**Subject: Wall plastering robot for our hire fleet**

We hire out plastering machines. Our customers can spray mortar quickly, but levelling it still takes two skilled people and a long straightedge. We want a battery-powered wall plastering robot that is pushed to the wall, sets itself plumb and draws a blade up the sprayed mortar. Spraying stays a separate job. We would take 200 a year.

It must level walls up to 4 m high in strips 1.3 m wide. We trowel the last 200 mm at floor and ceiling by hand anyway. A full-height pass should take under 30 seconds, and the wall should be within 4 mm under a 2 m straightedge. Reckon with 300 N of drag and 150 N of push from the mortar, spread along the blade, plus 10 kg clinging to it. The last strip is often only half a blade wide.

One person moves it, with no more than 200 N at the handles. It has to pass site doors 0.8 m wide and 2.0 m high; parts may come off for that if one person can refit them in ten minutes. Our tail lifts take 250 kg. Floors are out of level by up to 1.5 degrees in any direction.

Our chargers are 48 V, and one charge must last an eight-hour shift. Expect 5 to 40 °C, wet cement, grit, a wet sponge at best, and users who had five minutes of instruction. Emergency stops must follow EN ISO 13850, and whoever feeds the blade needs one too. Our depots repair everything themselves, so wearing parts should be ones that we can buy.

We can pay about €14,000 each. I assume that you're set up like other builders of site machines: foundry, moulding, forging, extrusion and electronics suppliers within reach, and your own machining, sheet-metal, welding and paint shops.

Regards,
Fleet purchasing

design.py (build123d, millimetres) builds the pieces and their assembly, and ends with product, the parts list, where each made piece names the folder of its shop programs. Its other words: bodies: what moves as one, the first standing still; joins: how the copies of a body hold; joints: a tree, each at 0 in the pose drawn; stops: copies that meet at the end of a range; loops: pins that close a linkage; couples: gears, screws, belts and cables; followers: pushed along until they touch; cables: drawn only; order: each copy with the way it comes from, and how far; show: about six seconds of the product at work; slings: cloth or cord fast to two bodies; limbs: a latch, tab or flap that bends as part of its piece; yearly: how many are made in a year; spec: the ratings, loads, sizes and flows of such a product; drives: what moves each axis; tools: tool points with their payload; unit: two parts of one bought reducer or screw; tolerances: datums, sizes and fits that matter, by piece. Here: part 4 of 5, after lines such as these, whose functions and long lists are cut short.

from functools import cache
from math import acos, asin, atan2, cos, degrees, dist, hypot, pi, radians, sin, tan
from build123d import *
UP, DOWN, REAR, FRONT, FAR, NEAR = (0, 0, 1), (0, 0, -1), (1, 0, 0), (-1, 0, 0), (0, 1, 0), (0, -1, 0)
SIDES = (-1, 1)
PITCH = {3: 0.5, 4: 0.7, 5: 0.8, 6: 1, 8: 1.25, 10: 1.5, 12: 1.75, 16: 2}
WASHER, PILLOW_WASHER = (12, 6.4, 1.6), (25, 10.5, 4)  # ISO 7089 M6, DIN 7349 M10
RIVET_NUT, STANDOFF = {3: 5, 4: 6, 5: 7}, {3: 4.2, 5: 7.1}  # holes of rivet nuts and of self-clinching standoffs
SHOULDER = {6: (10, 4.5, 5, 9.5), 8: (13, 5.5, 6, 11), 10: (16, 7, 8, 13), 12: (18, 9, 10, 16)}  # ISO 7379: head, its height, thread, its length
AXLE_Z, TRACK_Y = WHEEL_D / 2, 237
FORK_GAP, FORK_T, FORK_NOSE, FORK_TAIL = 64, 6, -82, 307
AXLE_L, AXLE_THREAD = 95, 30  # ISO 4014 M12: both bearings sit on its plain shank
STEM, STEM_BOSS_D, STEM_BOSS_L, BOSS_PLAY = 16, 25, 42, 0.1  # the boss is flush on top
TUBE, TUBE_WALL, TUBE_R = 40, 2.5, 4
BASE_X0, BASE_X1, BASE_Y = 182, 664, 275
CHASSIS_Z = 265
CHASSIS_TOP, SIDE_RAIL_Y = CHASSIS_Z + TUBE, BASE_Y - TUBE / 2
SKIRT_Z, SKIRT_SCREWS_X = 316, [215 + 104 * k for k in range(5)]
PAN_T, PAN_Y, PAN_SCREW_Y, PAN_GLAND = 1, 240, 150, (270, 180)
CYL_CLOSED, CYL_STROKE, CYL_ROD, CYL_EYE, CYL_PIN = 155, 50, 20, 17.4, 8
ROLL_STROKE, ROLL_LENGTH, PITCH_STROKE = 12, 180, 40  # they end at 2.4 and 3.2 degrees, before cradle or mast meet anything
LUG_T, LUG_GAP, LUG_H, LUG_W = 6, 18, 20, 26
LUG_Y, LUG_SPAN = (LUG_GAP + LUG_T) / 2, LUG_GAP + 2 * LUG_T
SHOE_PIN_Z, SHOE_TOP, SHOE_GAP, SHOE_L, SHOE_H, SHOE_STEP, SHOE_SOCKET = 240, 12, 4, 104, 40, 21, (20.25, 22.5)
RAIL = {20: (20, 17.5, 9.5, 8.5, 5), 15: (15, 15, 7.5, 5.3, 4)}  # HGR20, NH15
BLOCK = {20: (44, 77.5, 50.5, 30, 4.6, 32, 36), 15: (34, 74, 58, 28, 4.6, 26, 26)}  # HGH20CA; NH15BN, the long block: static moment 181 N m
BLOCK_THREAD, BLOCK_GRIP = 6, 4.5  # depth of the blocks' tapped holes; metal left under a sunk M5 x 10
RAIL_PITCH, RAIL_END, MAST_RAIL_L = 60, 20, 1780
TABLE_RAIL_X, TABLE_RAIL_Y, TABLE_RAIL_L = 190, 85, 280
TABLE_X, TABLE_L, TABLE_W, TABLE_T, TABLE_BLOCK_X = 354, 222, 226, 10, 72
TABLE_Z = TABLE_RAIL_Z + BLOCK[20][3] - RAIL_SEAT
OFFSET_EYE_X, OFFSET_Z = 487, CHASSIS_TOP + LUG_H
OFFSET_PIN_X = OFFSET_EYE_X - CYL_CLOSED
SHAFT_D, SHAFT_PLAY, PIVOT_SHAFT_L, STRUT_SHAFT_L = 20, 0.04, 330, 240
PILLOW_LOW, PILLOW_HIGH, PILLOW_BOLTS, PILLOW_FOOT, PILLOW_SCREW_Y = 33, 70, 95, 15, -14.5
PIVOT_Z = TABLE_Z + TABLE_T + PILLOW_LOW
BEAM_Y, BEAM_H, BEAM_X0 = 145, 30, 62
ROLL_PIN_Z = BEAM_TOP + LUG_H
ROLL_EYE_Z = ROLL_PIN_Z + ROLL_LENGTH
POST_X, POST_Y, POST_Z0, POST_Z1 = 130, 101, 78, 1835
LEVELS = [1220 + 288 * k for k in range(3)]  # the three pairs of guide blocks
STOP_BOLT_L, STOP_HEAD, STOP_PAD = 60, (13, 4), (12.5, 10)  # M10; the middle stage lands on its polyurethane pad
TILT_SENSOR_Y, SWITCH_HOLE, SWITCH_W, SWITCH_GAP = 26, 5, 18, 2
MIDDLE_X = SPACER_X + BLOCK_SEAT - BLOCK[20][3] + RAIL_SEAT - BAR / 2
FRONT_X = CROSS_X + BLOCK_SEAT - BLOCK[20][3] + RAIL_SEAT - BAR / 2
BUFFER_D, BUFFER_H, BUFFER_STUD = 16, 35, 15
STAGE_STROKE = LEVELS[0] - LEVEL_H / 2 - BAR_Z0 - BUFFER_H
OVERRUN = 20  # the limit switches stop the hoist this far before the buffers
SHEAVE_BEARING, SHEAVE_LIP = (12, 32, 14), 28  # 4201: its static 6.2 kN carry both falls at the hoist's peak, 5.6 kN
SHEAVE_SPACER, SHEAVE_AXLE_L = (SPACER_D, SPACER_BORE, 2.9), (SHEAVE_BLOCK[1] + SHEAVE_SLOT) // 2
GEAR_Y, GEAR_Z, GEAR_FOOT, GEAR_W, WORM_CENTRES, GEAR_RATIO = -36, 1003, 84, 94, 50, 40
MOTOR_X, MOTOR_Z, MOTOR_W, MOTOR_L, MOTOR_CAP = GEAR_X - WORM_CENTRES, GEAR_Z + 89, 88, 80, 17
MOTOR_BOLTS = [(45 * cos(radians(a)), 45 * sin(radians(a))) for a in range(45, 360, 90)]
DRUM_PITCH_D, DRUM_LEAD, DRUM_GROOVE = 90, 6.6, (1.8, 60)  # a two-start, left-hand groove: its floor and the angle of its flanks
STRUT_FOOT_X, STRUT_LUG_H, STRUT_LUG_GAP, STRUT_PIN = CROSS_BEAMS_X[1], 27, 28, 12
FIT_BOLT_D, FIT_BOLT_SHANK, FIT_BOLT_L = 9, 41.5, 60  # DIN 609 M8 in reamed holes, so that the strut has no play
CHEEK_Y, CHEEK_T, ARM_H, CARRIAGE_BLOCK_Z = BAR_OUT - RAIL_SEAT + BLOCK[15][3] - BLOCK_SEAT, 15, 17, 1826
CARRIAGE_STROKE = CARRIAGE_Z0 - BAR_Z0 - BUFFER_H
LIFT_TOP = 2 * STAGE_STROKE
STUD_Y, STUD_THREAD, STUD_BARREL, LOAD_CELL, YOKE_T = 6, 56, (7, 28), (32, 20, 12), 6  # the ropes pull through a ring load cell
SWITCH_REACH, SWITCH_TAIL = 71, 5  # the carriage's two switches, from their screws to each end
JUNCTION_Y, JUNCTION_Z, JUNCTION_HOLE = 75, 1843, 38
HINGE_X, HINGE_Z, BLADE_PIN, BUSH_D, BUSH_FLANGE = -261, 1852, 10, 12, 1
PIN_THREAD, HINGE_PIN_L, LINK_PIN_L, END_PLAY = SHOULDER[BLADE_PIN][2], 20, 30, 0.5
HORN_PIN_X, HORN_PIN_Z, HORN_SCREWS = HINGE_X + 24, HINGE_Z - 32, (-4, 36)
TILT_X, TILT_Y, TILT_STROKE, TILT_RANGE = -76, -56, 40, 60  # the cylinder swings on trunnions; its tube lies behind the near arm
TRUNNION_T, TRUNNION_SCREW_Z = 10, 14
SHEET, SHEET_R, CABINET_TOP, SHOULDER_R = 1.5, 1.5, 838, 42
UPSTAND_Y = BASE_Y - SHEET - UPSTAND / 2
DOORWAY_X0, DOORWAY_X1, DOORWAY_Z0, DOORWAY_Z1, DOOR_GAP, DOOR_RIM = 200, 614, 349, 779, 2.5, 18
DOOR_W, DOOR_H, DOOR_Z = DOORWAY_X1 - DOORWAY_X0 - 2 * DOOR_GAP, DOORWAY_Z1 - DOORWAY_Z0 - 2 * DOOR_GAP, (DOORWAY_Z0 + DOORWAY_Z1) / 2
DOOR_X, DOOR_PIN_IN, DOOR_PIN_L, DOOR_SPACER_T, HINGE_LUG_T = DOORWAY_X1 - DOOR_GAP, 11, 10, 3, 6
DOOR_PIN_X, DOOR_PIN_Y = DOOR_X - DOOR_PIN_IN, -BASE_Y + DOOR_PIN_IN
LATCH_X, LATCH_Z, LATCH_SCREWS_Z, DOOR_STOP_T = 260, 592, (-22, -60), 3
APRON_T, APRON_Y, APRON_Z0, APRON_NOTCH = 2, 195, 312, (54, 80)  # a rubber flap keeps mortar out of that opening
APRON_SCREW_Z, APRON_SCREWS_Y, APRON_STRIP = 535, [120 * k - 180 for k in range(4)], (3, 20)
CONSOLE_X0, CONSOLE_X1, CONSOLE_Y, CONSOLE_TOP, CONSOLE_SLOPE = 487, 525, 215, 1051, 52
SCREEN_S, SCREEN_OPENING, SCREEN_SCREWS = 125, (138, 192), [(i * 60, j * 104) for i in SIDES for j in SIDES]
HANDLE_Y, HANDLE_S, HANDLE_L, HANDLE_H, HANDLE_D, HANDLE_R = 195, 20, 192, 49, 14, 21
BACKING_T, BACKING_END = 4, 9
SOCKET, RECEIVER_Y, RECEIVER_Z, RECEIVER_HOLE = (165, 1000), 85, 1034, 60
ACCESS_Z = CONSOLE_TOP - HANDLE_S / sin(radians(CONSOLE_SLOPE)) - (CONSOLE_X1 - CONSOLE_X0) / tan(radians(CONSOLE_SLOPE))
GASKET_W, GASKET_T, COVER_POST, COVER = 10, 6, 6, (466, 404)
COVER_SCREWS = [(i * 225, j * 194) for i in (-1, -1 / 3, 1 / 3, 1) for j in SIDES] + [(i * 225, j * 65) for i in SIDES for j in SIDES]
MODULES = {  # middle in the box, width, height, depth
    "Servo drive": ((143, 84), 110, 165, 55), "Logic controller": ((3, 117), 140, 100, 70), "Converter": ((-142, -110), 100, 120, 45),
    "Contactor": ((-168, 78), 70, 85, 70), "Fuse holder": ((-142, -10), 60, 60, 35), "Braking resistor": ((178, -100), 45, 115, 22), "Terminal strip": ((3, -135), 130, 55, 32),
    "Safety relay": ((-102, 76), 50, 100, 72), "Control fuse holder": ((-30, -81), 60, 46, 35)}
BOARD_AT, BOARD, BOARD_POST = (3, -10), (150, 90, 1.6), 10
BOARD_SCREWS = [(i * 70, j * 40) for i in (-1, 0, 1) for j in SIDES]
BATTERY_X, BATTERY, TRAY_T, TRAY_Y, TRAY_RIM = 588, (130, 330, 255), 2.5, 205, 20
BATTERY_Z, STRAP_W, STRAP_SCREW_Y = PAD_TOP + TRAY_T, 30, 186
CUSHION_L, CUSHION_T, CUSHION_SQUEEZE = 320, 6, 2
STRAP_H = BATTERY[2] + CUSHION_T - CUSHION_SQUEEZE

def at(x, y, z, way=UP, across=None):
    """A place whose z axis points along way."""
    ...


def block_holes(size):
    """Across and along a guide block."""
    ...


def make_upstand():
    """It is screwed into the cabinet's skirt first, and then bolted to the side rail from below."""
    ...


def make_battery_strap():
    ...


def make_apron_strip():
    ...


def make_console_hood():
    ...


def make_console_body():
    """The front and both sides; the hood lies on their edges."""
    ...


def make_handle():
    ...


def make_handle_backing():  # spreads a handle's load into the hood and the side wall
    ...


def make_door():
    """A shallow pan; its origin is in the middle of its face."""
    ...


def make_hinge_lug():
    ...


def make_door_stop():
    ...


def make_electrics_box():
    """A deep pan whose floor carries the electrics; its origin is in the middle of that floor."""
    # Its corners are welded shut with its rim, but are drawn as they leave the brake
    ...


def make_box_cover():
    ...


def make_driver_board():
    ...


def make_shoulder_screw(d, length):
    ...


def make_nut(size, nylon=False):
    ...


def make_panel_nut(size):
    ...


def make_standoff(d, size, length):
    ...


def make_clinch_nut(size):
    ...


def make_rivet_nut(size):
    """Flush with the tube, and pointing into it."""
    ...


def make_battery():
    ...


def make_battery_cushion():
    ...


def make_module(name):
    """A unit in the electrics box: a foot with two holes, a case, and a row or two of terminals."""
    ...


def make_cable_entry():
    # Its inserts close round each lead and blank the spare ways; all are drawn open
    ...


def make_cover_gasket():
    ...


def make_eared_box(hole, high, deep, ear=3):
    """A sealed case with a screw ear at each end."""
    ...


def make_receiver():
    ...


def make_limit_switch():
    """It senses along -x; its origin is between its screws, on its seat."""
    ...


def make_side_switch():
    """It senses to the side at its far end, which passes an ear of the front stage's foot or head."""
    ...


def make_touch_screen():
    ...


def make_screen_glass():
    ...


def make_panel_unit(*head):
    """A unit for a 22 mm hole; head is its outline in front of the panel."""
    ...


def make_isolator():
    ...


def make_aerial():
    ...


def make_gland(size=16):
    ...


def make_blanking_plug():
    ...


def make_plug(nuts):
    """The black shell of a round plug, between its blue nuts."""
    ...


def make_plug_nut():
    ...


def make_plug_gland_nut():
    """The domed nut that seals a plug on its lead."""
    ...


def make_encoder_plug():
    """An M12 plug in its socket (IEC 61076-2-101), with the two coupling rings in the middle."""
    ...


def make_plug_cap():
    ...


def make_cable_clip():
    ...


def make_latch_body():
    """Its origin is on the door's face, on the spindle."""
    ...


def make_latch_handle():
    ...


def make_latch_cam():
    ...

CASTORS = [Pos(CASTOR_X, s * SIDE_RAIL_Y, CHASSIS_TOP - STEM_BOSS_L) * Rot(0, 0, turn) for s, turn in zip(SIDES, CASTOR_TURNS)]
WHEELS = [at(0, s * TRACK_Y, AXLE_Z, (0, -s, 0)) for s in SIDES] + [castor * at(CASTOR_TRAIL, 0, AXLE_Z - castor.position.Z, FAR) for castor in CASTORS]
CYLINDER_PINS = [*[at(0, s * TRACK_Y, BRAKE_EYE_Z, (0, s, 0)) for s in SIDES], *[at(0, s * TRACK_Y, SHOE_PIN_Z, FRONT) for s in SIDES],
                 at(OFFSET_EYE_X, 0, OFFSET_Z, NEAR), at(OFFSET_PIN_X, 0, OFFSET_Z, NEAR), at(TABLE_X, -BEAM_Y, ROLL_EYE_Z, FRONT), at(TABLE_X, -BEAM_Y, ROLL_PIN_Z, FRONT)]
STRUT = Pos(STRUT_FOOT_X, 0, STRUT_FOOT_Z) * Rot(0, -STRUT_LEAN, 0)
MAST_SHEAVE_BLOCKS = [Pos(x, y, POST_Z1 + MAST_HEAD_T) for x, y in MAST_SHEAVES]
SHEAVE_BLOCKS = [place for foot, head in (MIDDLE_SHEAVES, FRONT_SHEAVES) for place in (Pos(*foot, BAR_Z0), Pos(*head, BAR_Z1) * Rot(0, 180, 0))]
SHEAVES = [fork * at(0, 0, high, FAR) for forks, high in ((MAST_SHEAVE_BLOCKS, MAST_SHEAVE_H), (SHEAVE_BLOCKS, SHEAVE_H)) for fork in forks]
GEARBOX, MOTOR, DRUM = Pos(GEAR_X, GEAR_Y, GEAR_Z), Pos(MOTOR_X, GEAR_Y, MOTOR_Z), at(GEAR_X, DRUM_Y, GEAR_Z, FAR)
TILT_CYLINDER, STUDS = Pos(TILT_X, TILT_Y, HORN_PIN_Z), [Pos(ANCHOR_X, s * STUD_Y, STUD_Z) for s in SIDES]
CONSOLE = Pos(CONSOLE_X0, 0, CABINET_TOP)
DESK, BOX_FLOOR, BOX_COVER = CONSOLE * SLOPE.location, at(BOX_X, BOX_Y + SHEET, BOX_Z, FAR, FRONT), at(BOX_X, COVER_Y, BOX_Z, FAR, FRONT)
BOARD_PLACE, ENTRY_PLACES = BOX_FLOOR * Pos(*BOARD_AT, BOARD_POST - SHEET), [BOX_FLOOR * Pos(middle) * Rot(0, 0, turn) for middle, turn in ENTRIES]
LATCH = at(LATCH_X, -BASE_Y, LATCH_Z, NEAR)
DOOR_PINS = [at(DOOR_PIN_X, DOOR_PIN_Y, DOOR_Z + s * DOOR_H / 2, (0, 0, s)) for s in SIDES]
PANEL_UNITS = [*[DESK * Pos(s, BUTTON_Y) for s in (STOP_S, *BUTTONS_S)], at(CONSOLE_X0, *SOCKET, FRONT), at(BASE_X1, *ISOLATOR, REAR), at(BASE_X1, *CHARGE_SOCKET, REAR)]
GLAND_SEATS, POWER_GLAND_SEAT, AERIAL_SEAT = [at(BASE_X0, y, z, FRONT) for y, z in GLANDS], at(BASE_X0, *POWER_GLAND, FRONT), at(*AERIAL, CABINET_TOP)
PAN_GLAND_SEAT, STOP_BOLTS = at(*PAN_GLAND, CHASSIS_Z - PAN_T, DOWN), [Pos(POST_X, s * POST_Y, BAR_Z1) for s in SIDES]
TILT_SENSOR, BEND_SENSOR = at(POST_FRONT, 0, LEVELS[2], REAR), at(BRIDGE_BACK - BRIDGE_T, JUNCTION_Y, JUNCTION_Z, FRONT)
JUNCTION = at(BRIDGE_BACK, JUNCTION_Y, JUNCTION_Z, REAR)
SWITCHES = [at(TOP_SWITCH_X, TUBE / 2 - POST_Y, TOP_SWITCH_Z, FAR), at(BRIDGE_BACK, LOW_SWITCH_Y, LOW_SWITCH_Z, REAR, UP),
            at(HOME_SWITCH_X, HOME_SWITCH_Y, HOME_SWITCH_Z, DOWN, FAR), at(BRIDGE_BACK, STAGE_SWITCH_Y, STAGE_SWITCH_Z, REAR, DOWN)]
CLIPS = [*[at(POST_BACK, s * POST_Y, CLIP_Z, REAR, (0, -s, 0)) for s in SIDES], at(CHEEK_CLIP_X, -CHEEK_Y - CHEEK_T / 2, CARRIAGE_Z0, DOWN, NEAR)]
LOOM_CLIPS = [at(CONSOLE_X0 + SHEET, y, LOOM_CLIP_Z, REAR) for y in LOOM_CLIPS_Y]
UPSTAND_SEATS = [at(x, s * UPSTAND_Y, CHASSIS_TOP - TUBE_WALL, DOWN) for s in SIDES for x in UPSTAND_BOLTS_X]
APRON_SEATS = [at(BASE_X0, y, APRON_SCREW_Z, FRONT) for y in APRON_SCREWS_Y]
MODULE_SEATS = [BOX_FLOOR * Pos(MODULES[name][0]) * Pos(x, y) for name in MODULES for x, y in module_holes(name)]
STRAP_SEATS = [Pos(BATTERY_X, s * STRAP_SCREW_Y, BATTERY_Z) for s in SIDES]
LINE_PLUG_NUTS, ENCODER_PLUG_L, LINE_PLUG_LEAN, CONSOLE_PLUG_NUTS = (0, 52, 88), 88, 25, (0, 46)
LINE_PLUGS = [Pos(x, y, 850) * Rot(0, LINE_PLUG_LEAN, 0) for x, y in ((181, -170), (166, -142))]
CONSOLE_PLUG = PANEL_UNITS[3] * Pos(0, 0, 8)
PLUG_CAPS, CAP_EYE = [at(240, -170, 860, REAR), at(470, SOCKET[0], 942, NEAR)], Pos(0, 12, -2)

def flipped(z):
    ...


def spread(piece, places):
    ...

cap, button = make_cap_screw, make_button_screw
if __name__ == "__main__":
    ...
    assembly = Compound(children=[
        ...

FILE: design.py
        Pos(BASE_X0 - APRON_T - APRON_STRIP[0], 0, APRON_SCREW_Z) * make_apron_strip(),  # Apron strip-1
        *spread(button(5, 10), [seat * Pos(0, 0, APRON_T + APRON_STRIP[0]) for seat in APRON_SEATS]),  # Apron screw
        *spread(make_upstand(), [Pos(SKIRT_SCREWS_X[2], s * UPSTAND_Y, CHASSIS_TOP) * Rot(0, 0, 90 - s * 90) for s in SIDES]),  # Upstand
        *spread(button(5, 12), [at(x, s * BASE_Y, SKIRT_Z, (0, s, 0)) for s in SIDES for x in SKIRT_SCREWS_X]),  # Skirt screw
        *spread(make_standoff(*WASHER), UPSTAND_SEATS),  # Upstand washer
        *spread(cap(6, 20), [seat * Pos(0, 0, WASHER[2]) for seat in UPSTAND_SEATS]),  # Upstand bolt
        CONSOLE * make_console_hood(),  # Console hood-1
        CONSOLE * make_console_body(),  # Console body-1
        *spread(make_handle(), [DESK * Pos(HANDLE_S, s * HANDLE_Y) for s in SIDES]),  # Handle
        *spread(make_handle_backing(), [DESK * Pos(HANDLE_S, s * HANDLE_Y, -SHEET - BACKING_T) for s in SIDES]),  # Handle backing
        *spread(button(6, 16), [DESK * Pos(HANDLE_S + s, side * HANDLE_Y) * flipped(-SHEET - BACKING_T) for side in SIDES for s in (0, HANDLE_L)]),  # Handle screw
        *spread(make_blanking_plug(), [at(CONSOLE_X0, s * HANDLE_Y, ACCESS_Z, FRONT) for s in SIDES]),  # Blanking plug
        Pos(DOOR_X - DOOR_W / 2, -BASE_Y, DOOR_Z) * make_door(),  # Door-1
        *spread(make_hinge_lug(), [Pos(DOOR_PIN_X, DOOR_PIN_Y, DOOR_Z + s * (DOOR_H / 2 + DOOR_SPACER_T + HINGE_LUG_T / 2)) for s in SIDES]),  # Hinge lug
        *spread(make_standoff(12, 6.2, DOOR_SPACER_T), DOOR_PINS),  # Door washer
        *spread(make_shoulder_screw(6, DOOR_PIN_L), [pin * flipped(DOOR_SPACER_T - DOOR_PIN_L) for pin in DOOR_PINS]),  # Door pin
        Pos(BASE_X0 + SHEET, DOOR_RIM - BASE_Y, LATCH_Z) * make_door_stop(),  # Door stop-1
        LATCH * make_latch_body(),  # Latch body-1
        LATCH * make_latch_handle(),  # Latch handle-1
        LATCH * Pos(0, 0, -DOOR_RIM - DOOR_STOP_T) * make_latch_cam(),  # Latch cam-1
        LATCH * flipped(-DOOR_RIM - DOOR_STOP_T - 3) * button(5, 10),  # Latch cam screw-1
        *spread(button(4, 6), [LATCH * Pos(0, z) * flipped(-SHEET) for z in LATCH_SCREWS_Z]),  # Latch screw with thread lock
        # Controls
        DESK * Pos(SCREEN_S, 0) * make_touch_screen(),  # Touch screen-1
        DESK * Pos(SCREEN_S, 0) * make_screen_glass(),  # Screen glass-1
        *spread(button(4, 10), [DESK * Pos(SCREEN_S + x, y) * flipped(-SHEET) for x, y in SCREEN_SCREWS]),  # Screen screw
        PANEL_UNITS[0] * make_panel_unit((14, 0), (14, 5), (9, 5), (9, 12), (15, 12), (15, 23, 6), (0, 23)),  # Emergency stop button-1
        *spread(make_panel_unit((13, 0), (13, 11, 2), (9, 11), (9, 13), (0, 13)), PANEL_UNITS[1:3]),  # Push button
        PANEL_UNITS[3] * make_panel_unit((14, 0), (14, 3), (9, 3), (9, 8), (0, 8)),  # Carriage socket-1
        PANEL_UNITS[4] * make_isolator(),  # Isolator-1
        PANEL_UNITS[5] * make_panel_unit((15, 0), (15, 3), (12, 3), (12, 16, 2), (0, 16)),  # Charging socket-1
        *spread(make_panel_nut(22), [unit * flipped(-SHEET) for unit in PANEL_UNITS]),  # Panel nut
        *spread(make_gland(), [*GLAND_SEATS, PAN_GLAND_SEAT]),  # Gland
        POWER_GLAND_SEAT * make_gland(20),  # Power gland-1
        POWER_GLAND_SEAT * flipped(-SHEET) * make_panel_nut(20),  # Power gland nut-1
        AERIAL_SEAT * make_aerial(),  # Aerial-1
        *spread(make_panel_nut(16), [*[seat * flipped(-SHEET) for seat in (*GLAND_SEATS, AERIAL_SEAT)], PAN_GLAND_SEAT * flipped(-PAN_T)]),  # Gland nut
        at(CONSOLE_X0 + SHEET, RECEIVER_Y, RECEIVER_Z, REAR) * make_receiver(),  # Remote receiver-1
        *spread(button(4, 8), [at(CONSOLE_X0, RECEIVER_Y + s * RECEIVER_HOLE, RECEIVER_Z, FRONT) for s in SIDES]),  # Receiver screw
        *spread(make_cable_clip(), LOOM_CLIPS),  # Loom clip
        *spread(button(4, 10), [clip * flipped(-SHEET) for clip in LOOM_CLIPS]),  # Loom clip screw
        *spread(make_nut(4), [clip * Pos(0, 0, 2) for clip in LOOM_CLIPS]),  # Loom clip nut
        CONSOLE_PLUG * make_plug(CONSOLE_PLUG_NUTS),  # Carriage plug-1
        *spread(make_plug_nut(), [CONSOLE_PLUG * Pos(0, 0, z) for z in CONSOLE_PLUG_NUTS]),  # Carriage plug nut
        LINE_PLUGS[0] * make_plug(LINE_PLUG_NUTS),  # Motor plug-1
        LINE_PLUGS[0] * Pos(0, 0, LINE_PLUG_NUTS[1]) * make_plug_nut(),  # Motor plug nut-1
        *spread(make_plug_gland_nut(), [LINE_PLUGS[0] * end for end in (flipped(16), Pos(0, 0, LINE_PLUG_NUTS[2]))]),  # Motor plug gland nut
        LINE_PLUGS[1] * make_encoder_plug(),  # Encoder plug-1
        PLUG_CAPS[0] * make_plug_cap(),  # Dust cap-1
        PLUG_CAPS[1] * make_plug_cap(),  # Socket cap-1
        # Electrics
        Pos(BATTERY_X, 0, BATTERY_Z) * make_battery(),  # Battery-1
        Pos(BATTERY_X, 0, BATTERY_Z + STRAP_H - CUSHION_T) * make_battery_cushion(),  # Battery cushion-1
        Pos(BATTERY_X, 0, BATTERY_Z) * make_battery_strap(),  # Battery strap-1
        *spread(button(5, 8), [seat * Pos(0, 0, SHEET) for seat in STRAP_SEATS]),  # Strap screw
        BOX_FLOOR * make_electrics_box(),  # Electrics box-1
        *spread(make_cable_entry(), ENTRY_PLACES),  # Cable entry
        BOX_COVER * make_box_cover(),  # Box cover-1
        BOX_COVER * make_cover_gasket(),  # Cover gasket-1
        *spread(make_standoff(STANDOFF[5], 5, COVER_POST), [BOX_COVER * Pos(x, y, -COVER_POST) for x, y in COVER_SCREWS]),  # Cover standoff
        *spread(button(5, 8), [BOX_COVER * Pos(x, y, SHEET) for x, y in COVER_SCREWS]),  # Cover screw
        BOX_FLOOR * Pos(MODULES["Servo drive"][0]) * make_module("Servo drive"),  # Servo drive-1
        BOX_FLOOR * Pos(MODULES["Logic controller"][0]) * make_module("Logic controller"),  # Logic controller-1
        BOX_FLOOR * Pos(MODULES["Converter"][0]) * make_module("Converter"),  # Converter-1
        BOX_FLOOR * Pos(MODULES["Contactor"][0]) * make_module("Contactor"),  # Contactor-1
        BOX_FLOOR * Pos(MODULES["Fuse holder"][0]) * make_module("Fuse holder"),  # Fuse holder-1
        BOX_FLOOR * Pos(MODULES["Braking resistor"][0]) * make_module("Braking resistor"),  # Braking resistor-1
        BOX_FLOOR * Pos(MODULES["Terminal strip"][0]) * make_module("Terminal strip"),  # Terminal strip-1
        BOX_FLOOR * Pos(MODULES["Safety relay"][0]) * make_module("Safety relay"),  # Safety relay-1
        BOX_FLOOR * Pos(MODULES["Control fuse holder"][0]) * make_module("Control fuse holder"),  # Control fuse holder-1
        *spread(make_clinch_nut(4), [seat * flipped(-SHEET) for seat in MODULE_SEATS]),  # Module clinch nut
        *spread(button(4, 6), [seat * Pos(0, 0, 2) for seat in MODULE_SEATS]),  # Module screw
        BOARD_PLACE * make_driver_board(),  # Driver board-1
        *spread(make_standoff(STANDOFF[3], 3, BOARD_POST), [BOARD_PLACE * Pos(x, y, -BOARD_POST) for x, y in BOARD_SCREWS]),  # Board standoff
        *spread(button(3, 6), [BOARD_PLACE * Pos(x, y, BOARD[2]) for x, y in BOARD_SCREWS]),  # Board screw
        *spread(make_eared_box(TILT_SENSOR_Y, 38, 22), [TILT_SENSOR, BEND_SENSOR]),  # Inclinometer
        JUNCTION * make_eared_box(JUNCTION_HOLE, 50, 34),  # Junction box-1
        *spread(make_rivet_nut(4), [clip * flipped(0) for clip in CLIPS[:2]]),  # Mast rivet nut
        *spread(make_rivet_nut(3), [SWITCHES[0] * Pos(0, s * SWITCH_HOLE) * flipped(0) for s in SIDES]),  # Switch rivet nut
        *spread(cap(4, 12), [box * Pos(s * hole, 0, 3) for box, hole in ((TILT_SENSOR, TILT_SENSOR_Y), (JUNCTION, JUNCTION_HOLE), (BEND_SENSOR, TILT_SENSOR_Y)) for s in SIDES]),  # Box screw
        SWITCHES[0] * make_limit_switch(),  # Upper limit switch-1
        SWITCHES[1] * make_side_switch(),  # Lower limit switch-1
        SWITCHES[2] * make_limit_switch(),  # Home switch-1
        SWITCHES[3] * make_side_switch(),  # Stage switch-1
        *spread(cap(3, 25), [switch * Pos(0, s * SWITCH_HOLE, SWITCH_W) for switch in SWITCHES for s in SIDES]),  # Switch screw
        *spread(make_cable_clip(), CLIPS),  # Cable clip
        *spread(button(4, 10), [clip * Pos(0, 0, 2) for clip in CLIPS]),  # Clip screw
    ])


# ---------------------------------------------------------------- the product

def c(name, first=1, last=None, step=1):
    """The names of copies first to last."""
    return [f"{name}-{k}" for k in range(first, (last or first) + 1, step)]


def point(place):
    return [round(v, 3) for v in place.position]


def along(place, sign=1):
    return [round(sign * v, 5) for v in place.z_axis.direction]


def made(material, finish, *names):
    return {name: {"folder": name.lower().replace(" ", "_"), "material": material, "finish": finish} for name in names}


def standard(size, *names, **more):
    return {name: {"bought": size, **more} for name in names}


def unit(name, finish, grams, *threads, **more):
    return {"bought": name, "finish": finish, "grams": grams, **({"threads": list(threads)} if threads else {}), **more}


def thread(d, start, end, male=False, pitch=None):
    return {"male": male, "d": d, "pitch": pitch or PITCH[d], "from": list(start), "to": list(end)}


def shoulder_screw(d, length, grams):
    _, _, size, long = SHOULDER[d]
    return unit(f"shoulder screw ISO 7379 {d} x {length} M{size}, thread lock", "blackened steel", grams, thread(size, (0, 0, -length), (0, 0, -length - long), True))


def guide_block(name, size, grams):
    high = BLOCK[size][3]
    return unit(f"profile rail guide block {name}", "steel", grams, *[thread(RAIL[size][4], (high, y, z), (high - BLOCK_THREAD, y, z)) for y, z in block_holes(size)])


def rivet_nut(size, grams):
    return unit(f"knurled steel rivet nut M{size}, flush head", "zinc steel", grams, thread(size, (0, 0, 0), (0, 0, TUBE_WALL + size + 1)))


def panel_unit(name, finish, grams):
    return unit(name, finish, grams, thread(22, (0, 0, 0), (0, 0, -14), True, 1))


STEEL, ALUMINIUM, BLACK, GREEN = "mild steel S235", "aluminium 6061-T6", "#16181a paint", "#66dc30 paint"
RING_THREAD = thread(6, (0, PILLOW_SCREW_Y, 14.5), (0, PILLOW_SCREW_Y, SHAFT_D / 2))
FEEDBACK = "self-locking screw, end switches, absolute position transmitter"
SHORT, ROLL = [f"electric cylinder 24 V 30 W, 1500 N, {stroke} stroke, {FEEDBACK}" for stroke in (CYL_STROKE, ROLL_STROKE)]
LONG = f"electric cylinder 24 V 60 W, 3000 N, {PITCH_STROKE} stroke, {FEEDBACK}"
SERVO = "brushless servo motor 48 V 750 W, 2.4 N m, 3000 rpm, 17-bit absolute encoder, brake 3.2 N m"
GEAR = f"worm gearbox NMRV050 {GEAR_RATIO}:1"
TILT = f"electric cylinder on trunnions 24 V 40 W, 2000 N, {TILT_STROKE} stroke, 8 mm/s, IP66, {FEEDBACK}"
ROW = "double-row ball bearing 4201-2RS, 12 x 32 x 14"
WHEEL, CASTOR = "wheel 220 x 50, polyurethane on aluminium, 350 kg", "swivel castor fork for a 220 wheel, M16 stem"
SCREEN, LOCK = "touch screen 7 inch 24 V 6 W", "swing-handle cabinet latch"
PLUG, LINE_PLUG = "round plug and socket SP21, 12 poles, IP68", "round in-line plug pair SP21, 4 poles, 30 A, IP68"
STOP = f"stop bolt M10 x {STOP_BOLT_L} with a bonded polyurethane buffer 12.5 x 10, 90 Shore A"
END_SWITCH, SIDE_SWITCH = [f"{kind}, 24 V, NPN, 5 mm range on all metals" for kind in ("inductive proximity sensor 18 x 18", f"side-sensing inductive proximity sensor 18 x 18 x {SWITCH_REACH + SWITCH_TAIL}")]

pieces = {
    **made(STEEL, BLACK, "Side rail", "Far side rail", "Cross tube", "Castor boss", "Rail pad", "Fork deck", "Fork plate", "Clevis lug", "Battery tray", "Brake foot", "Brake housing", "Brake lid",
           "Brake tab", "Table", "Gallows", "Cradle beam", "Cross beam", "Bearing pad", "Strut lug", "Pivot boss", "Mast boss", "Lower strut", "Upper strut", "Strut flange", "Mast post", "Mast tie",
           "Block bar", "Mast head", "Hoist plate", "Post sleeve", "Guard arm", "Apron strip"),
    **made("steel DC01", BLACK, "Drum guard", "Guard end"),
    **made(STEEL, "zinc steel", "End washer", "Rope yoke"),
    **made("structural steel S355", "zinc steel", "Carriage cheek", "Far carriage cheek"),
    **made("free-cutting steel 11SMnPb30", "zinc steel", "Wheel spacer", "Bearing spacer", "Sheave spacer"),
    **made("steel C45", "zinc steel", "Pivot shaft", "Strut shaft", "Rope drum", "Drum shaft", "Sheave"),
    **made(ALUMINIUM, "aluminium", "Upstand", "Spacer plate", "Hoist spacer", "Sheave block", "Mast sheave block", "Middle bar", "Near front bar", "Far front bar", "Cross plate", "Middle head", "Middle foot",
           "Front head", "Front foot", "Head block", "Carriage bridge", "Rope anchor", "Trunnion lug", "Blade plate", "Blade lug", "Blade horn"),
    **made(ALUMINIUM, "black anodised aluminium", "Brake shoe"),
    **made("stainless steel 304", "stainless steel", "Lower strip", "Upper strip", "Handle", "Bridge shim"),
    **made("steel DC01", GREEN, "Cabinet shell", "Cabinet front", "Cabinet back", "Console hood", "Console body", "Door", "Battery hatch", "Electrics box", "Box cover"),
    **made(STEEL, GREEN, "Hinge lug", "Door stop", "Handle backing"),
    **made("galvanised steel DX51D", "zinc steel", "Floor pan", "Battery strap"),
    **made("rubber EPDM", "black rubber", "Apron"),
    **made("FR4", "green plastic", "Driver board"),
    **made(STEEL, BLACK, "Switch tab"),
    **standard("ISO4762 M3x25", "Switch screw"), **standard("ISO4762 M4x12", "Box screw"), **standard("ISO4762 M4x16", "Carriage block screw", finish="blackened steel"),
    **standard("ISO4762 M4x20", "Carriage rail screw", finish="blackened steel"), **standard("ISO4762 M5x10", "Mast block screw", "Middle block screw"), **standard("ISO4762 M5x14", "Table block screw"),
    **standard("ISO4762 M5x16", "Table rail screw", "Guard screw"), **standard("ISO4762 M5x60", "Sheave block screw"), **standard("ISO4762 M5x80", "Mast sheave screw"),
    **standard("ISO4762 M5x20", "Stage rail screw", "Motor screw", "Tilt motor screw", finish="blackened steel"), **standard("ISO4762 M6x10", "Brake screw", finish="zinc steel"),
    **standard("ISO10642 M6x25", "Lug screw", finish="stainless steel"), **standard("ISO4762 M6x20", "Upstand bolt"), **standard("ISO7089 M6", "Upstand washer"), **standard("ISO2338 6x20", "Dowel"),
    **standard("ISO4762 M6x25", "Cross plate screw", "End plate screw", "Head block screw", "Bridge screw", "Anchor screw", finish="blackened steel"),
    **standard("ISO4762 M8x20", "Drum screw with thread lock"), **standard("ISO4762 M8x25", "Spacer screw", finish="blackened steel"), **standard("ISO4762 M8x55", "Gearbox bolt", finish="blackened steel"),
    **standard("ISO4762 M8x60", "Hoist bolt", finish="blackened steel"), **standard("ISO4762 M10x30", "Pillow screw", finish="blackened steel"),
    **standard("ISO4017 M8x30", "Flange bolt", finish="blackened steel"),
    **standard("ISO7380 M3x6", "Board screw"), **standard("ISO7380 M4x6", "Latch screw with thread lock", "Module screw"), **standard("ISO7380 M4x8", "Receiver screw"),
    **standard("ISO7380 M4x10", "Screen screw", "Clip screw", "Loom clip screw"), **standard("ISO7380 M5x6", "Tie screw", finish="zinc steel"),
    **standard("ISO7380 M5x8", "Hatch screw", "Cover screw", "Strap screw", finish="zinc steel"), **standard("ISO7380 M5x10", "Pan screw", "Apron screw", "Latch cam screw"),
    **standard("ISO7380 M5x12", "Skirt screw", finish="zinc steel"), **standard("ISO7380 M5x16", "Strip screw with thread lock", finish="stainless steel"),
    **standard("ISO7380 M6x16", "Handle screw"), **standard("ISO4026 M5x6", "Rope set screw"), **standard("ISO4026 M6x5", "Ring set screw"), **standard("ISO4026 M8x8", "Boss set screw"),
    **standard("ISO4032 M4", "Loom clip nut"), **standard("ISO7040 M5", "Rope stud nut"), **standard("ISO7040 M6", "Cylinder pin nut"),
    **standard("ISO7040 M8", "Flange nut", "Strut cross nut", "Hoist nut", "Gearbox nut", "Link pin nut", finish="blackened steel"),
    **standard("ISO7040 M10", "Strut foot nut"), **standard("ISO7040 M12", "Axle nut"), **standard("ISO4032 M10", "Stop bolt lock nut", finish="blackened steel"),
    **standard("BEARING 6201", "Wheel bearing outer ring", "Wheel bearing inner ring"), "Sheave bearing outer ring": unit(ROW, "steel", 36), "Sheave bearing inner ring": unit(ROW, "steel", 14),
    **standard("CLINCH M5", "Clinch nut"), **standard("CLINCH M4", "Module clinch nut"), "Pan rivet nut": rivet_nut(5, 1.3), "Mast rivet nut": rivet_nut(4, 0.9), "Switch rivet nut": rivet_nut(3, 0.6),
    "Pillow washer": unit("heavy washer DIN 7349 M10, 10.5 x 25 x 4", "blackened steel", 13),
    "Strut cross bolt": unit(f"fitted bolt DIN 609 M8 x {FIT_BOLT_L}, shank 9 k6", "blackened steel", 34, thread(8, (0, 0, -FIT_BOLT_SHANK), (0, 0, -FIT_BOLT_L), True)),
    "Axle bolt": unit(f"hexagon bolt ISO 4014 M12 x {AXLE_L}, 8.8", "blackened steel", 98, thread(12, (0, 0, AXLE_THREAD - AXLE_L), (0, 0, -AXLE_L), True)),

    **standard("STANDOFF M5x6", "Cover standoff"), **standard("STANDOFF M3x10", "Board standoff"), **standard("GLAND M16", "Gland", finish="black plastic"),
    "Cylinder pin": shoulder_screw(CYL_PIN, LUG_SPAN, 18), "Sheave axle": shoulder_screw(SHEAVE_BEARING[0], SHEAVE_AXLE_L, 50),
    "Hinge pin": shoulder_screw(BLADE_PIN, HINGE_PIN_L, 26), "Link pin": shoulder_screw(BLADE_PIN, LINK_PIN_L, 32),
    "Strut foot pin": shoulder_screw(STRUT_PIN, STRUT_LUG_GAP + 2 * LUG_T, 58), "Door pin": shoulder_screw(6, DOOR_PIN_L, 6),
    "Panel nut": unit("ring nut M22 x 1", "black plastic", 2, thread(22, (0, 0, 0), (0, 0, 4), pitch=1)),
    "Gland nut": unit("gland lock nut M16 x 1.5", "black plastic", 2, thread(16, (0, 0, 0), (0, 0, 4), pitch=1.5)),
    "Power gland": unit("cable gland M20 x 1.5 for 6 to 12, IP68", "black plastic", 9, thread(20, (0, 0, 0), (0, 0, -8), True, 1.5)),
    "Power gland nut": unit("gland lock nut M20 x 1.5", "black plastic", 3, thread(20, (0, 0, 0), (0, 0, 4), pitch=1.5)),
    "Cable entry": unit("rubber cable entry plate, 14 ways for 2 to 10, IP54", "black rubber", 30, material="rubber EPDM"),
    "Cover gasket": unit("self-adhesive closed-cell EPDM foam tape 10 x 6", "black rubber", 14, material="foam"),
    "Blanking plug": unit("blanking plug for a 12 hole", "black plastic", 1, material="LDPE"),
    "Drum key": unit("parallel key DIN 6885 A 8 x 7 x 125", "steel", 54),
    **{name: unit(f"flanged polymer plain bush {BLADE_PIN} x {BUSH_D} x {long}", "dark grey plastic", 1, material="acetal (POM)") for name, long in (("Hinge bush", CHEEK_T), ("Link bush", TRUNNION_T))},
    "Door washer": unit("nylon spacer washer 6.2 x 12 x 3", "white plastic", 1, material="PA6"),
    "Buffer": unit("polyurethane rubber buffer 16 x 35, 90 Shore A, 1200 N, stud M5 x 15", "black rubber", 12, thread(5, (0, 0, 0), (0, 0, -BUFFER_STUD), True)),
    "Stop bolt": unit(STOP, "blackened steel", 38, thread(10, (0, 0, -STOP_PAD[1] - STOP_HEAD[1]), (0, 0, -STOP_PAD[1] - STOP_HEAD[1] - STOP_BOLT_L), True)),
    "Stop bolt pad": unit(STOP, "light grey plastic", 1.5, material="TPU"),
    "Tube plug": unit("tube plug 40 x 40", "black plastic", 5, material="LDPE"), "Beam plug": unit("tube plug 40 x 30", "black plastic", 4, material="LDPE"),
    "Strut plug": unit("tube plug 42", "black plastic", 4, material="LDPE"),
    "Tyre": unit(WHEEL, "#f08018 plastic", 700), "Wheel centre": unit(WHEEL, "aluminium", 1100),
    "Castor stem": unit(CASTOR, "blackened steel", 230, thread(STEM, (0, 0, 0), (0, 0, 35), True)), "Castor fork": unit(CASTOR, BLACK, 1150),
    "Short cylinder": unit(SHORT, "aluminium", 750), "Short cylinder rod": unit(SHORT, "stainless steel", 150),
    "Roll cylinder": unit(ROLL, "aluminium", 750), "Roll cylinder rod": unit(ROLL, "stainless steel", 150),
    "Pitch cylinder": unit(LONG, "dark grey paint", 3000), "Pitch cylinder rod": unit(LONG, "stainless steel", 900),
    "Table rail": unit(f"profile rail HGR20 x {TABLE_RAIL_L}", "steel", 620), "Stage rail": unit(f"profile rail HGR20 x {MAST_RAIL_L}", "steel", 3930),
    "Carriage rail": unit(f"profile rail NH15 x {MAST_RAIL_L}", "steel", 2580),
    "Guide block": guide_block("HGH20CA", 20, 300), "Carriage block": guide_block("NH15BN", 15, 260),
    "Pillow block": unit("pillow block bearing UCP204", "#2c3a36 paint", 560), "Pillow bearing ring": unit("pillow block bearing UCP204", "steel", 90, RING_THREAD),
    "Tall pillow block": unit("pillow block bearing UCPH204", "#2c3a36 paint", 870), "Tall pillow bearing ring": unit("pillow block bearing UCPH204", "steel", 90, RING_THREAD),
    # A bellows maker fits the boot's flange to the hole; the band that holds its collar on the strut isn't drawn
    "Bellows": unit("rubber bellows boot 42 to 164, 112 high", "black rubber", 180, material="rubber CR"),
    "Gearbox case": unit(GEAR, "aluminium", 1900, *[thread(5, (x - WORM_CENTRES, y, MOTOR_Z - GEAR_Z), (x - WORM_CENTRES, y, MOTOR_Z - GEAR_Z - 12)) for x, y in MOTOR_BOLTS]),
    "Gearbox seal": unit(GEAR, "black rubber", 20), "Worm wheel": unit(GEAR, "bronze", 1050), "Worm": unit(GEAR, "steel", 500),
    "Servo motor": unit(SERVO, "aluminium", 1900), "Servo brake and encoder": unit(SERVO, "black paint", 450), "Servo rotor": unit(SERVO, "steel", 850),
    "Tilt cylinder": unit(TILT, "black paint", 780), "Tilt encoder": unit(TILT, "aluminium", 20), "Tilt cylinder rod": unit(TILT, "stainless steel", 200),
    "Rope stud": unit(f"swaged stud terminal M5 x {STUD_THREAD} for 3 mm steel rope", "stainless steel", 14, thread(5, (0, 0, 0), (0, 0, -STUD_THREAD), True)),
    "Load cell": unit("ring load cell 5 kN, 32 x 20 x 12, 24 V, 4 to 20 mA, IP67", "stainless steel", 50),
    "Latch body": unit(LOCK, "chrome", 110, *[thread(4, (0, z, 0), (0, z, 7)) for z in LATCH_SCREWS_Z]),
    "Latch handle": unit(LOCK, "chrome", 70, thread(5, (0, 0, -DOOR_RIM - DOOR_STOP_T - 2.8), (0, 0, 8.2 - DOOR_RIM - DOOR_STOP_T))),
    "Latch cam": unit("cam tongue 66 for an 8 mm square", "zinc steel", 30),
    "Touch screen": unit(SCREEN, "light grey plastic", 750, *[thread(4, (x, y, 0), (x, y, 10)) for x, y in SCREEN_SCREWS]), "Screen glass": unit(SCREEN, "black glass", 40),
    "Emergency stop button": panel_unit("latching emergency stop button 22 mm, 2 NC, 24 V 3 A", "red plastic", 45),
    "Push button": panel_unit("push button 22 mm, 24 V 3 A", "stainless steel", 30),
    "Isolator": panel_unit("battery isolator switch 60 V 63 A", "red plastic", 90), "Charging socket": panel_unit("charging socket 60 V 20 A with cap", "black plastic", 25),
    "Carriage socket": panel_unit(PLUG, "black plastic", 15), "Carriage plug": unit(PLUG, "black plastic", 25), "Carriage plug nut": unit(PLUG, "#2858c0 plastic", 4),
    "Motor plug": unit(LINE_PLUG, "black plastic", 50), "Motor plug nut": unit(LINE_PLUG, "#2858c0 plastic", 4), "Motor plug gland nut": unit(LINE_PLUG, "#2858c0 plastic", 4),
    "Encoder plug": unit("shielded round in-line plug pair M12, A-coded, 8 poles, 2 A, IP67", "black plastic", 40),
    "Dust cap": unit("dust cap SP21 on a tether", "black plastic", 3), "Socket cap": unit("dust cap SP21 on a tether, for the socket", "#2858c0 plastic", 3),
    "Aerial": unit("whip aerial 433 MHz, M16 foot", "black rubber", 25, thread(16, (0, 0, 0), (0, 0, -10), True, 1.5)),
    "Remote receiver": unit("radio remote receiver 24 V 2 W, with two monitored stop contacts, PL d, in a set with a hand-held sender that has a latching stop button", "black plastic", 120, *[thread(4, (s * RECEIVER_HOLE, 0, 0), (s * RECEIVER_HOLE, 0, 9)) for s in SIDES]),
    "Battery": unit("LiFePO4 battery 48 V 35 Ah with BMS protection, thermistor and two handles", "#24509c paint", 17000),
    "Battery cushion": unit("self-adhesive EPDM foam strip 30 x 320 x 6", "black rubber", 8, material="foam"),
    "Servo drive": unit("servo drive 48 V, 20 A, 60 A peak, with brake output, limit switch inputs and safe torque off", "black paint", 950),
    "Logic controller": unit("logic controller 24 V 8 W, 16 inputs for NPN sensors, 8 analogue inputs, 16 PNP outputs, RS-485", "light grey plastic", 520),
    "Converter": unit("DC converter 48 V to 24 V 20 A", "aluminium", 780), "Contactor": unit("two-pole DC contactor 60 V 100 A, 24 V 8 W coil with suppressor, mirror contact", "black plastic", 480),
    "Fuse holder": unit("three-way fuse holder 80 V with fuses of 40 A, 15 A and 15 A", "black plastic", 90), "Braking resistor": unit("braking resistor 5 ohm 200 W", "aluminium", 230),
    "Terminal strip": unit("terminal strip, 12 ways, 40 A", "grey plastic", 170),
    "Safety relay": unit("two-channel safety relay 24 V 2 W, three contacts of 6 A, monitored manual reset", "yellow plastic", 220),
    "Control fuse holder": unit("three-way blade fuse holder 32 V with a common feed and fuses of 2 A, 2 A and 1 A", "black plastic", 50),
    "Inclinometer": unit("two-axis inclinometer 0.01 deg, 24 V, RS-485, IP67", "black paint", 110), "Junction box": unit("junction box 64 x 50 x 34, IP67", "black plastic", 70),
    **{name: unit(END_SWITCH, "black plastic", 25) for name in ("Upper limit switch", "Home switch")},
    **{name: unit(SIDE_SWITCH, "black plastic", 40) for name in ("Lower limit switch", "Stage switch")},
    **{name: unit("P-clip 6", "black plastic", 1) for name in ("Cable clip", "Loom clip")}, "Grommet": unit("rubber grommet 5 for a 9 hole", "black rubber", 1, material="rubber EPDM"),
}

CORNERS = ("near wheel", "far wheel", "near castor wheel", "far castor wheel")
PLUG_BODIES, CAP_BODIES = ("power plug", "encoder plug"), ("power cap", "socket cap")
PLUGS = [c("Motor plug") + c("Motor plug nut") + c("Motor plug gland nut", 1, 2), c("Encoder plug")]
CHASSIS_RAILS = c("Side rail") + c("Far side rail")
CHEEKS, CAPS = c("Carriage cheek") + c("Far carriage cheek"), c("Dust cap") + c("Socket cap")
SHEAVE_BODIES = ("rear mast sheave", "front mast sheave", "middle foot sheave", "middle head sheave", "front foot sheave", "front head sheave")


def sheave_fork(k):
    """The block of a sheave, and its screws; the first two stand on the mast."""
    fork, screw, n = ("Mast sheave block", "Mast sheave screw", k) if k < 3 else ("Sheave block", "Sheave block screw", k - 2)
    return c(fork, n), c(screw, 2 * n - 1, 2 * n)


def sheave_seats(first, last):
    """What stands still of these sheaves."""
    return [*c("Sheave bearing inner ring", first, last), *c("Sheave axle", first, last), *c("Sheave spacer", 2 * first - 1, 2 * last), *sum(sheave_fork(first) + sheave_fork(last), [])]


def axle(k):
    return [*c("Wheel bearing inner ring", 2 * k - 1, 2 * k), *c("Wheel spacer", 2 * k - 1, 2 * k), *c("Bearing spacer", k), *c("Axle bolt", k), *c("Axle nut", k)]


def pillow_screws(first, last):
    return c("Pillow washer", first, last) + c("Pillow screw", first, last)


def cylinder_pin(k):
    return c("Cylinder pin", k) + c("Cylinder pin nut", k)


bodies = {
    "frame": CHASSIS_RAILS,
    **{name: [*c("Tyre", k), *c("Wheel centre", k), *c("Wheel bearing outer ring", 2 * k - 1, 2 * k)] for k, name in enumerate(CORNERS, 1)},
    **{f"{side} castor": c("Castor fork", k) + axle(k + 2) for k, side in enumerate(("near", "far"), 1)},
    **{f"{side} brake": c("Short cylinder rod", k) + c("Brake shoe", k) + cylinder_pin(k + 2) for k, side in enumerate(("near", "far"), 1)},
    "table": [*c("Table"), *c("Gallows", 1, 2), *c("Clevis lug", 3, 4), *c("Guide block", 13, 16), *c("Table block screw", 1, 16), *c("Pillow block", 1, 2), *pillow_screws(1, 4), *cylinder_pin(6), *cylinder_pin(7)],
    "offset cylinder": c("Short cylinder", 3), "offset rod": c("Short cylinder rod", 3),
    "roll cylinder": c("Roll cylinder"), "roll rod": c("Roll cylinder rod"),
    "cradle": [*c("Cradle beam", 1, 2), *c("Cross beam", 1, 2), *c("Beam plug", 1, 2), *c("Bearing pad", 1, 2), *c("Strut lug", 1, 2), *c("Clevis lug", 5, 6), *c("Pivot boss", 1, 2), *c("Boss set screw", 1, 2),
               *c("Pivot shaft"), *c("Pillow bearing ring", 1, 2), *c("Ring set screw", 1, 2), *c("Pillow block", 3, 4), *pillow_screws(5, 8), *cylinder_pin(8), *c("Strut foot pin"), *c("Strut foot nut")],
    "pitch cylinder": c("Pitch cylinder"),
    "strut": [*c("Pitch cylinder rod"), *c("Lower strut"), *c("Upper strut"), *c("Strut flange", 1, 2), *c("Flange bolt", 1, 4), *c("Flange nut", 1, 4), *c("Strut cross bolt"), *c("Strut cross nut"),
              *c("Strut plug"), *c("Strut shaft"), *c("Pivot boss", 3), *c("Boss set screw", 3), *c("Tall pillow bearing ring", 1, 2), *c("Ring set screw", 5, 6)],
    "mast": [*c("Mast post", 1, 2), *c("Mast tie", 1, 2), *c("Block bar", 1, 3), *c("Mast head"), *c("Bearing pad", 3, 4), *c("Mast boss", 1, 2), *c("Boss set screw", 4, 5), *c("Pivot shaft", 2),
             *c("Pillow bearing ring", 3, 4), *c("Ring set screw", 3, 4), *c("Tall pillow block", 1, 2), *pillow_screws(9, 12), *c("Spacer plate", 1, 3), *c("Guide block", 1, 6),
             *c("Mast block screw", 1, 24), *c("Spacer screw", 1, 12), *c("Stop bolt", 1, 2), *c("Stop bolt pad", 1, 2), *c("Stop bolt lock nut", 1, 2), *c("Hoist plate"), *c("Hoist spacer"), *c("Hoist bolt", 1, 4),
             *c("Hoist nut", 1, 4), *c("Gearbox bolt", 1, 4), *c("Gearbox nut", 1, 4), *c("Gearbox case"), *c("Gearbox seal", 1, 2), *c("Servo motor"), *c("Servo brake and encoder"),
             *c("Motor screw", 1, 4), *sheave_seats(1, 2), *c("Inclinometer"), *c("Box screw", 1, 2), *c("Upper limit switch"), *c("Switch screw", 1, 2), *c("Cable clip", 1, 2), *c("Clip screw", 1, 2),
             *c("Post sleeve", 1, 4), *c("Mast rivet nut", 1, 2), *c("Switch rivet nut", 1, 2), *c("Switch tab"), *c("Home switch"), *c("Switch screw", 5, 6), *c("Drum guard"), *c("Guard end"), *c("Guard arm"), *c("Guard screw", 1, 2)],
    "servo rotor": c("Servo rotor") + c("Worm"),
    "drum": [*c("Rope drum"), *c("Worm wheel"), *c("Drum shaft"), *c("Drum key"), *c("End washer", 1, 2), *c("Drum screw with thread lock", 1, 2), *c("Rope set screw", 1, 2)],
    **{name: c("Sheave", k) + c("Sheave bearing outer ring", k) for k, name in enumerate(SHEAVE_BODIES, 1)},
    "middle stage": [*c("Middle bar", 1, 2), *c("Stage rail", 1, 2), *c("Stage rail screw", 1, 60), *c("Cross plate", 1, 3), *c("Guide block", 7, 12), *c("Middle block screw", 1, 24), *c("Dowel", 1, 6),
                     *c("Cross plate screw", 1, 12), *c("Middle head"), *c("Middle foot"), *c("End plate screw", 1, 8), *c("Head block", 1, 2), *c("Head block screw", 1, 2), *c("Buffer", 1, 2), *sheave_seats(3, 4)],
    "front stage": [*c("Near front bar"), *c("Far front bar"), *c("Stage rail", 3, 4), *c("Stage rail screw", 61, 120), *c("Carriage rail", 1, 2), *c("Carriage rail screw", 1, 60),
                    *c("Front head"), *c("Front foot"), *c("End plate screw", 9, 16), *c("Head block", 3, 4), *c("Head block screw", 3, 4), *c("Tie screw"), *c("Buffer", 3, 10), *sheave_seats(5, 6)],
    "carriage": [*c("Carriage block", 1, 2), *CHEEKS, *c("Carriage block screw", 1, 8), *c("Carriage bridge"), *c("Bridge shim", 1, 2), *c("Bridge screw", 1, 6), *c("Rope anchor"), *c("Anchor screw", 1, 2),
                 *c("Rope stud", 1, 2), *c("Load cell"), *c("Rope yoke"), *c("Rope stud nut", 1, 2), *c("Trunnion lug", 1, 2), *c("Link bush", 1, 2), *c("Tilt motor screw", 1, 4), *c("Hinge bush", 1, 2),
                 *c("Junction box"), *c("Inclinometer", 2), *c("Box screw", 3, 6), *c("Lower limit switch"), *c("Switch screw", 3, 4), *c("Stage switch"), *c("Switch screw", 7, 8),
                 *c("Cable clip", 3), *c("Clip screw", 3)],
    "tilt cylinder": c("Tilt cylinder") + c("Tilt encoder"), "tilt rod": c("Tilt cylinder rod") + c("Link pin") + c("Link pin nut"),
    "blade": [*c("Blade plate"), *c("Lower strip"), *c("Upper strip"), *c("Strip screw with thread lock", 1, 18), *c("Blade lug", 1, 2), *c("Blade horn"), *c("Lug screw", 1, 6), *c("Hinge pin", 1, 2), *c("Hinge bush", 3)],
    **dict(zip(PLUG_BODIES, PLUGS)),
    **{name: [copy] for name, copy in zip(CAP_BODIES, CAPS)},
    "door": [*c("Door"), *c("Latch body"), *c("Latch screw with thread lock", 1, 2)],
    "latch": [*c("Latch handle"), *c("Latch cam"), *c("Latch cam screw")],
}


def joined(how, firsts, seconds):
    """Each of the first with each of the second."""
    return [[a, b, how] for a in firsts for b in seconds]


def paired(how, firsts, seconds):
    return [[a, b, how] for a, b in zip(firsts, seconds)]


joins = [  # the welds are MIG fillets on tube and plate, and TIG stitches on the cabinet's sheet
    *joined("weld", CHASSIS_RAILS, c("Cross tube", 1, 3)), *joined("weld", c("Rail pad", 1, 2), c("Cross tube", 1, 3) + c("Battery tray")), *joined("weld", c("Clevis lug", 1, 2), c("Cross tube", 2)),
    *[join for k in (1, 2) for join in (
        *joined("weld", [CHASSIS_RAILS[k - 1]], c("Castor boss", k) + c("Fork deck", k)), *joined("weld", c("Fork deck", k), c("Fork plate", 2 * k - 1, 2 * k) + c("Cross tube")),
        *joined("weld", c("Brake housing", k), c("Brake foot", k) + c("Brake lid", k)), *joined("weld", c("Brake lid", k), c("Brake tab", 2 * k - 1, 2 * k)),
        *joined("weld", c("Cradle beam", k), c("Cross beam", 1, 2) + c("Bearing pad", k)),
        *joined("weld", c("Mast post", k), c("Mast tie", 1, 2) + c("Block bar", 1, 3) + c("Mast head") + c("Bearing pad", k + 2) + c("Mast boss", k) + c("Post sleeve", 2 * k - 1, 2 * k)))],
    *joined("weld", c("Table"), c("Gallows", 1, 2) + c("Clevis lug", 3, 4)), *joined("weld", c("Cradle beam"), c("Clevis lug", 5, 6)), *joined("weld", c("Cross beam", 2), c("Strut lug", 1, 2)),
    *paired("weld", c("Cross beam", 1, 2) + c("Upper strut"), c("Pivot boss", 1, 3)), *paired("weld", c("Lower strut") + c("Upper strut"), c("Strut flange", 1, 2)),
    *joined("weld", c("Cabinet shell"), c("Cabinet front") + c("Cabinet back") + c("Console hood") + c("Console body") + c("Hinge lug", 1, 2) + c("Electrics box")),
    *joined("weld", c("Drum guard"), c("Guard end") + c("Guard arm")), *joined("weld", c("Mast tie"), c("Switch tab")),
    *joined("weld", c("Console hood"), c("Console body") + c("Handle backing", 1, 2)), *joined("weld", c("Console body"), c("Handle backing", 1, 2)), *joined("weld", c("Cabinet front"), c("Door stop")),
    *paired("press", c("Tube plug", 1, 4) + c("Beam plug", 1, 2) + c("Strut plug"), 2 * CHASSIS_RAILS + c("Cradle beam", 1, 2) + c("Upper strut")),
    *[join for k in range(1, 5) for join in joined("press", c("Wheel centre", k), c("Wheel bearing outer ring", 2 * k - 1, 2 * k))],
    *paired("press", c("Sheave", 1, 6), c("Sheave bearing outer ring", 1, 6)), *paired("press", c("Hinge bush", 1, 3) + c("Link bush", 1, 2), CHEEKS + c("Blade horn") + c("Trunnion lug", 1, 2)),
    *paired("press", c("Dowel", 1, 6), 3 * c("Middle bar", 1, 2)),
    # Standoffs and clinch nuts are pressed in until the sheet flows into their groove, which isn't drawn
    *joined("press", c("Cabinet shell"), c("Cover standoff", 1, 12)), *joined("press", c("Electrics box"), c("Board standoff", 1, 6) + c("Module clinch nut", 1, len(MODULE_SEATS))),
    *joined("press", c("Cabinet back"), c("Clinch nut", 1, 6)), *joined("press", c("Cabinet front"), c("Clinch nut", 7, 10)), *joined("press", c("Battery tray"), c("Clinch nut", 11, 12)),
    *[join for k in (1, 2, 3) for join in joined("crimp", c("Cross tube", k), c("Pan rivet nut", 2 * k - 1, 2 * k))],
    *paired("crimp", c("Mast post", 1, 2) + 2 * c("Mast post"), c("Mast rivet nut", 1, 2) + c("Switch rivet nut", 1, 2)),
    *paired("glue", c("Battery cushion") + c("Cover gasket"), c("Battery strap") + c("Box cover")),
    *paired("snap", c("Grommet", 1, 2) + c("Bellows"), c("Brake housing", 1, 2) + c("Cabinet shell")),
    *joined("snap", c("Cable entry", 1, 2), c("Electrics box")), *joined("snap", c("Blanking plug", 1, 2), c("Console body")),
]


def joint(name, kind, on, moves, spot, axis, **more):
    return {"name": name, "type": kind, "on": on, "moves": moves, "at": list(spot), "axis": list(axis), **more}


joints = [
    *[joint(f"{side} swivel", "hinge", "frame", f"{side} castor", point(castor), UP) for side, castor in zip(("near", "far"), CASTORS)],
    *[joint(name, "hinge", on, name, point(wheel), axis) for name, on, wheel, axis in zip(CORNERS, ("frame", "frame", "near castor", "far castor"), WHEELS, (FAR, FAR, *map(along, WHEELS[2:])))],
    # A brake's range ends where the shoe touches; it then presses about 1 into the tyre, until the cylinder's current limit
    *[joint(f"{side} brake", "slide", "frame", f"{side} brake", (0, s * TRACK_Y, SHOE_PIN_Z), DOWN, range=[SHOE_PIN_Z + SHOE_TOP - CHASSIS_Z + FORK_T, SHOE_GAP]) for side, s in zip(("near", "far"), SIDES)],
    joint("offset", "slide", "frame", "table", (TABLE_X, 0, TABLE_Z), FRONT, range=[0, CYL_STROKE]),
    joint("offset cylinder eye", "hinge", "frame", "offset cylinder", (OFFSET_EYE_X, 0, OFFSET_Z), FAR),
    joint("offset rod", "slide", "offset cylinder", "offset rod", (OFFSET_PIN_X, 0, OFFSET_Z), FRONT, range=[0, CYL_STROKE]),
    joint("roll", "hinge", "table", "cradle", (TABLE_X, 0, PIVOT_Z), REAR, range=[-2, 2]),
    joint("roll cylinder eye", "hinge", "table", "roll cylinder", (TABLE_X, -BEAM_Y, ROLL_EYE_Z), REAR),
    joint("roll rod", "slide", "roll cylinder", "roll rod", (TABLE_X, -BEAM_Y, ROLL_PIN_Z), DOWN, range=[-ROLL_STROKE / 2, ROLL_STROKE / 2]),
    joint("pitch", "hinge", "cradle", "mast", (POST_X, 0, PIVOT_Z), FAR, range=[-3, 3]),
    joint("strut foot", "hinge", "cradle", "pitch cylinder", point(STRUT), FAR),
    joint("strut", "slide", "pitch cylinder", "strut", point(STRUT * Pos(0, 0, 300)), along(STRUT), range=[-PITCH_STROKE / 2, PITCH_STROKE / 2]),
    joint("drum", "hinge", "mast", "drum", point(DRUM), FAR), joint("servo rotor", "hinge", "mast", "servo rotor", point(MOTOR), UP),
    # The front stage really runs on the middle stage and the carriage on the front stage; all three are measured from the mast
    joint("middle stage", "slide", "mast", "middle stage", (MIDDLE_X, 0, LEVELS[1]), UP, range=[0, STAGE_STROKE]),
    joint("front stage", "slide", "mast", "front stage", (FRONT_X, 0, LEVELS[1]), UP, range=[0, LIFT_TOP]),
    joint("lift", "slide", "mast", "carriage", (FRONT_X, 0, CARRIAGE_BLOCK_Z), UP, range=[-CARRIAGE_STROKE, LIFT_TOP - OVERRUN]),
    *[joint(name, "hinge", on, name, point(sheave), FAR) for name, on, sheave in zip(SHEAVE_BODIES, ("mast", "mast", "middle stage", "middle stage", "front stage", "front stage"), SHEAVES)],
    joint("blade tilt", "hinge", "carriage", "blade", (HINGE_X, 0, HINGE_Z), FAR, range=[0, TILT_RANGE]),
    joint("tilt trunnion", "hinge", "carriage", "tilt cylinder", point(TILT_CYLINDER), FAR),
    joint("tilt rod", "slide", "tilt cylinder", "tilt rod", (HORN_PIN_X, TILT_Y, HORN_PIN_Z), FRONT, range=[0, TILT_STROKE]),
    *[joint(name, "hinge", "frame", name, point(plug), along(plug), slack=True) for name, plug in zip(PLUG_BODIES, LINE_PLUGS)],
    *[joint(name, "hinge", "frame", name, point(cap * CAP_EYE), UP, slack=True) for name, cap in zip(CAP_BODIES, PLUG_CAPS)],
    joint("door", "hinge", "frame", "door", (DOOR_PIN_X, DOOR_PIN_Y, DOOR_Z), UP, range=[0, 101], after={"latch": 90}, holds_by="hand"),
    # The latch makes a quarter turn between stops of its own, and its handle drops into the body to lock it; neither is drawn
    joint("latch", "hinge", "door", "latch", point(LATCH), NEAR, holds_by=c("Latch body") + c("Latch handle")),
]

ROPE_PULL, DRUM_TURN = 1400, degrees(2 / DRUM_PITCH_D)  # N from 2.4 N m through the worm at 66%; degrees of the drum for each mm of rope
drives = [  # only the servo has a real brake; the others hold by their self-locking screw
    {"joint": "lift", "by": c("Servo motor") + c("Servo rotor"), "rated": ROPE_PULL, "peak": 2 * ROPE_PULL, "speed": 350, "brake": True},
    {"joint": "pitch", "by": c("Pitch cylinder") + c("Pitch cylinder rod"), "rated": 1080, "peak": 1400, "speed": 0.5, "brake": True},
    {"joint": "roll", "by": c("Roll cylinder") + c("Roll cylinder rod"), "rated": 215, "peak": 280, "speed": 0.5, "brake": True},
    {"joint": "blade tilt", "by": c("Tilt cylinder") + c("Tilt cylinder rod"), "rated": 64, "peak": 83, "speed": 11, "brake": True},  # 2000 N on a lever of 32 at least, and of 40 at the working tilt
    *[{"joint": name, "by": c("Short cylinder", k) + c("Short cylinder rod", k), "rated": 1500, "peak": 1950, "speed": 8, "brake": True} for k, name in enumerate(("near brake", "far brake", "offset"), 1)],
]


def put(copies, way, travel=60):
    return {"put": copies, "from": list(way), "travel": travel}


def steer(copies, *moves):
    return {"put": copies, "path": [list(move) for move in moves]}


def group(name, first, *steps):
    return {"group": name, "steps": [{"put": first}, *steps]}


def both_sides(name, travel=60, each=1, first=1):
    """The near copies from the near side, then the far ones from the far side."""
    return [put(c(name, first + k * each, first + k * each + each - 1), way, travel) for k, way in enumerate((NEAR, FAR))]


def pinned(k):
    return [put(c("Cylinder pin", k), along(CYLINDER_PINS[k - 1]), 45), put(c("Cylinder pin nut", k), along(CYLINDER_PINS[k - 1], -1), 14)]


def short_cylinder(k):
    return c("Short cylinder", k) + c("Short cylinder rod", k)


def brake_steps(k):
    return [group(f"brake {k}", c("Brake foot", k), put(c("Brake housing", k), UP), put(c("Brake lid", k), UP), put(c("Brake tab", 2 * k - 1, 2 * k), UP),
                  put(c("Grommet", k), REAR), put(short_cylinder(k), DOWN, 200), *pinned(k)),
            put([f"@brake {k}"], UP), put(c("Brake screw", 4 * k - 3, 4 * k), UP, 20), put(c("Brake shoe", k), DOWN, 200), *pinned(k + 2)]


def wheel_steps(k):
    out, inward = along(WHEELS[k - 1], -1), along(WHEELS[k - 1])
    rings = lambda n: c("Wheel bearing outer ring", n) + c("Wheel bearing inner ring", n)
    return [group(f"wheel {k}", c("Wheel centre", k) + c("Tyre", k), put(rings(2 * k - 1), out), put(c("Bearing spacer", k), inward), put(rings(2 * k), inward)),
            put([f"@wheel {k}"], DOWN, 200), put(c("Wheel spacer", 2 * k - 1, 2 * k), DOWN, 130), put(c("Axle bolt", k), out, 100), steer(c("Axle nut", k), [24 * v for v in inward], (0, 0, -120))]


def sheave_steps(k):
    way, (fork, screws) = along((MAST_SHEAVE_BLOCKS + SHEAVE_BLOCKS)[k - 1]), sheave_fork(k)
    return [group(f"sheave {k}", c("Sheave", k), put(c("Sheave bearing outer ring", k) + c("Sheave bearing inner ring", k), FAR, 20),
                  put(c("Sheave spacer", 2 * k - 1), NEAR, 20), put(c("Sheave spacer", 2 * k), FAR, 20)),
            group(f"sheave block {k}", fork, put([f"@sheave {k}"], REAR), put(c("Sheave axle", k), NEAR)),
            put([f"@sheave block {k}"], way, 80), put(screws, way, 85)]


def block_plate(name, plate, k, first_block, screw):
    """A plate with its two guide blocks, which are pushed against its shoulders and screwed on from behind."""
    return group(name, c(plate, k), put(c("Guide block", first_block, first_block + 1), FRONT), put(c(screw, 8 * k - 7, 8 * k), REAR, 30))


def upstand_bolt(k):
    """The washer rides up on its bolt."""
    return [group(f"upstand bolt {k}", c("Upstand bolt", k), put(c("Upstand washer", k), UP, 25)), put([f"@upstand bolt {k}"], DOWN, 70)]


def pillow(k, tall=False):
    return c("Tall pillow block", k) + c("Tall pillow bearing ring", k) if tall else c("Pillow block", k) + c("Pillow bearing ring", k)


def pillow_steps(first, last, way, travel=60):
    return [put(c(name, first, last), way, travel) for name in ("Pillow washer", "Pillow screw")]
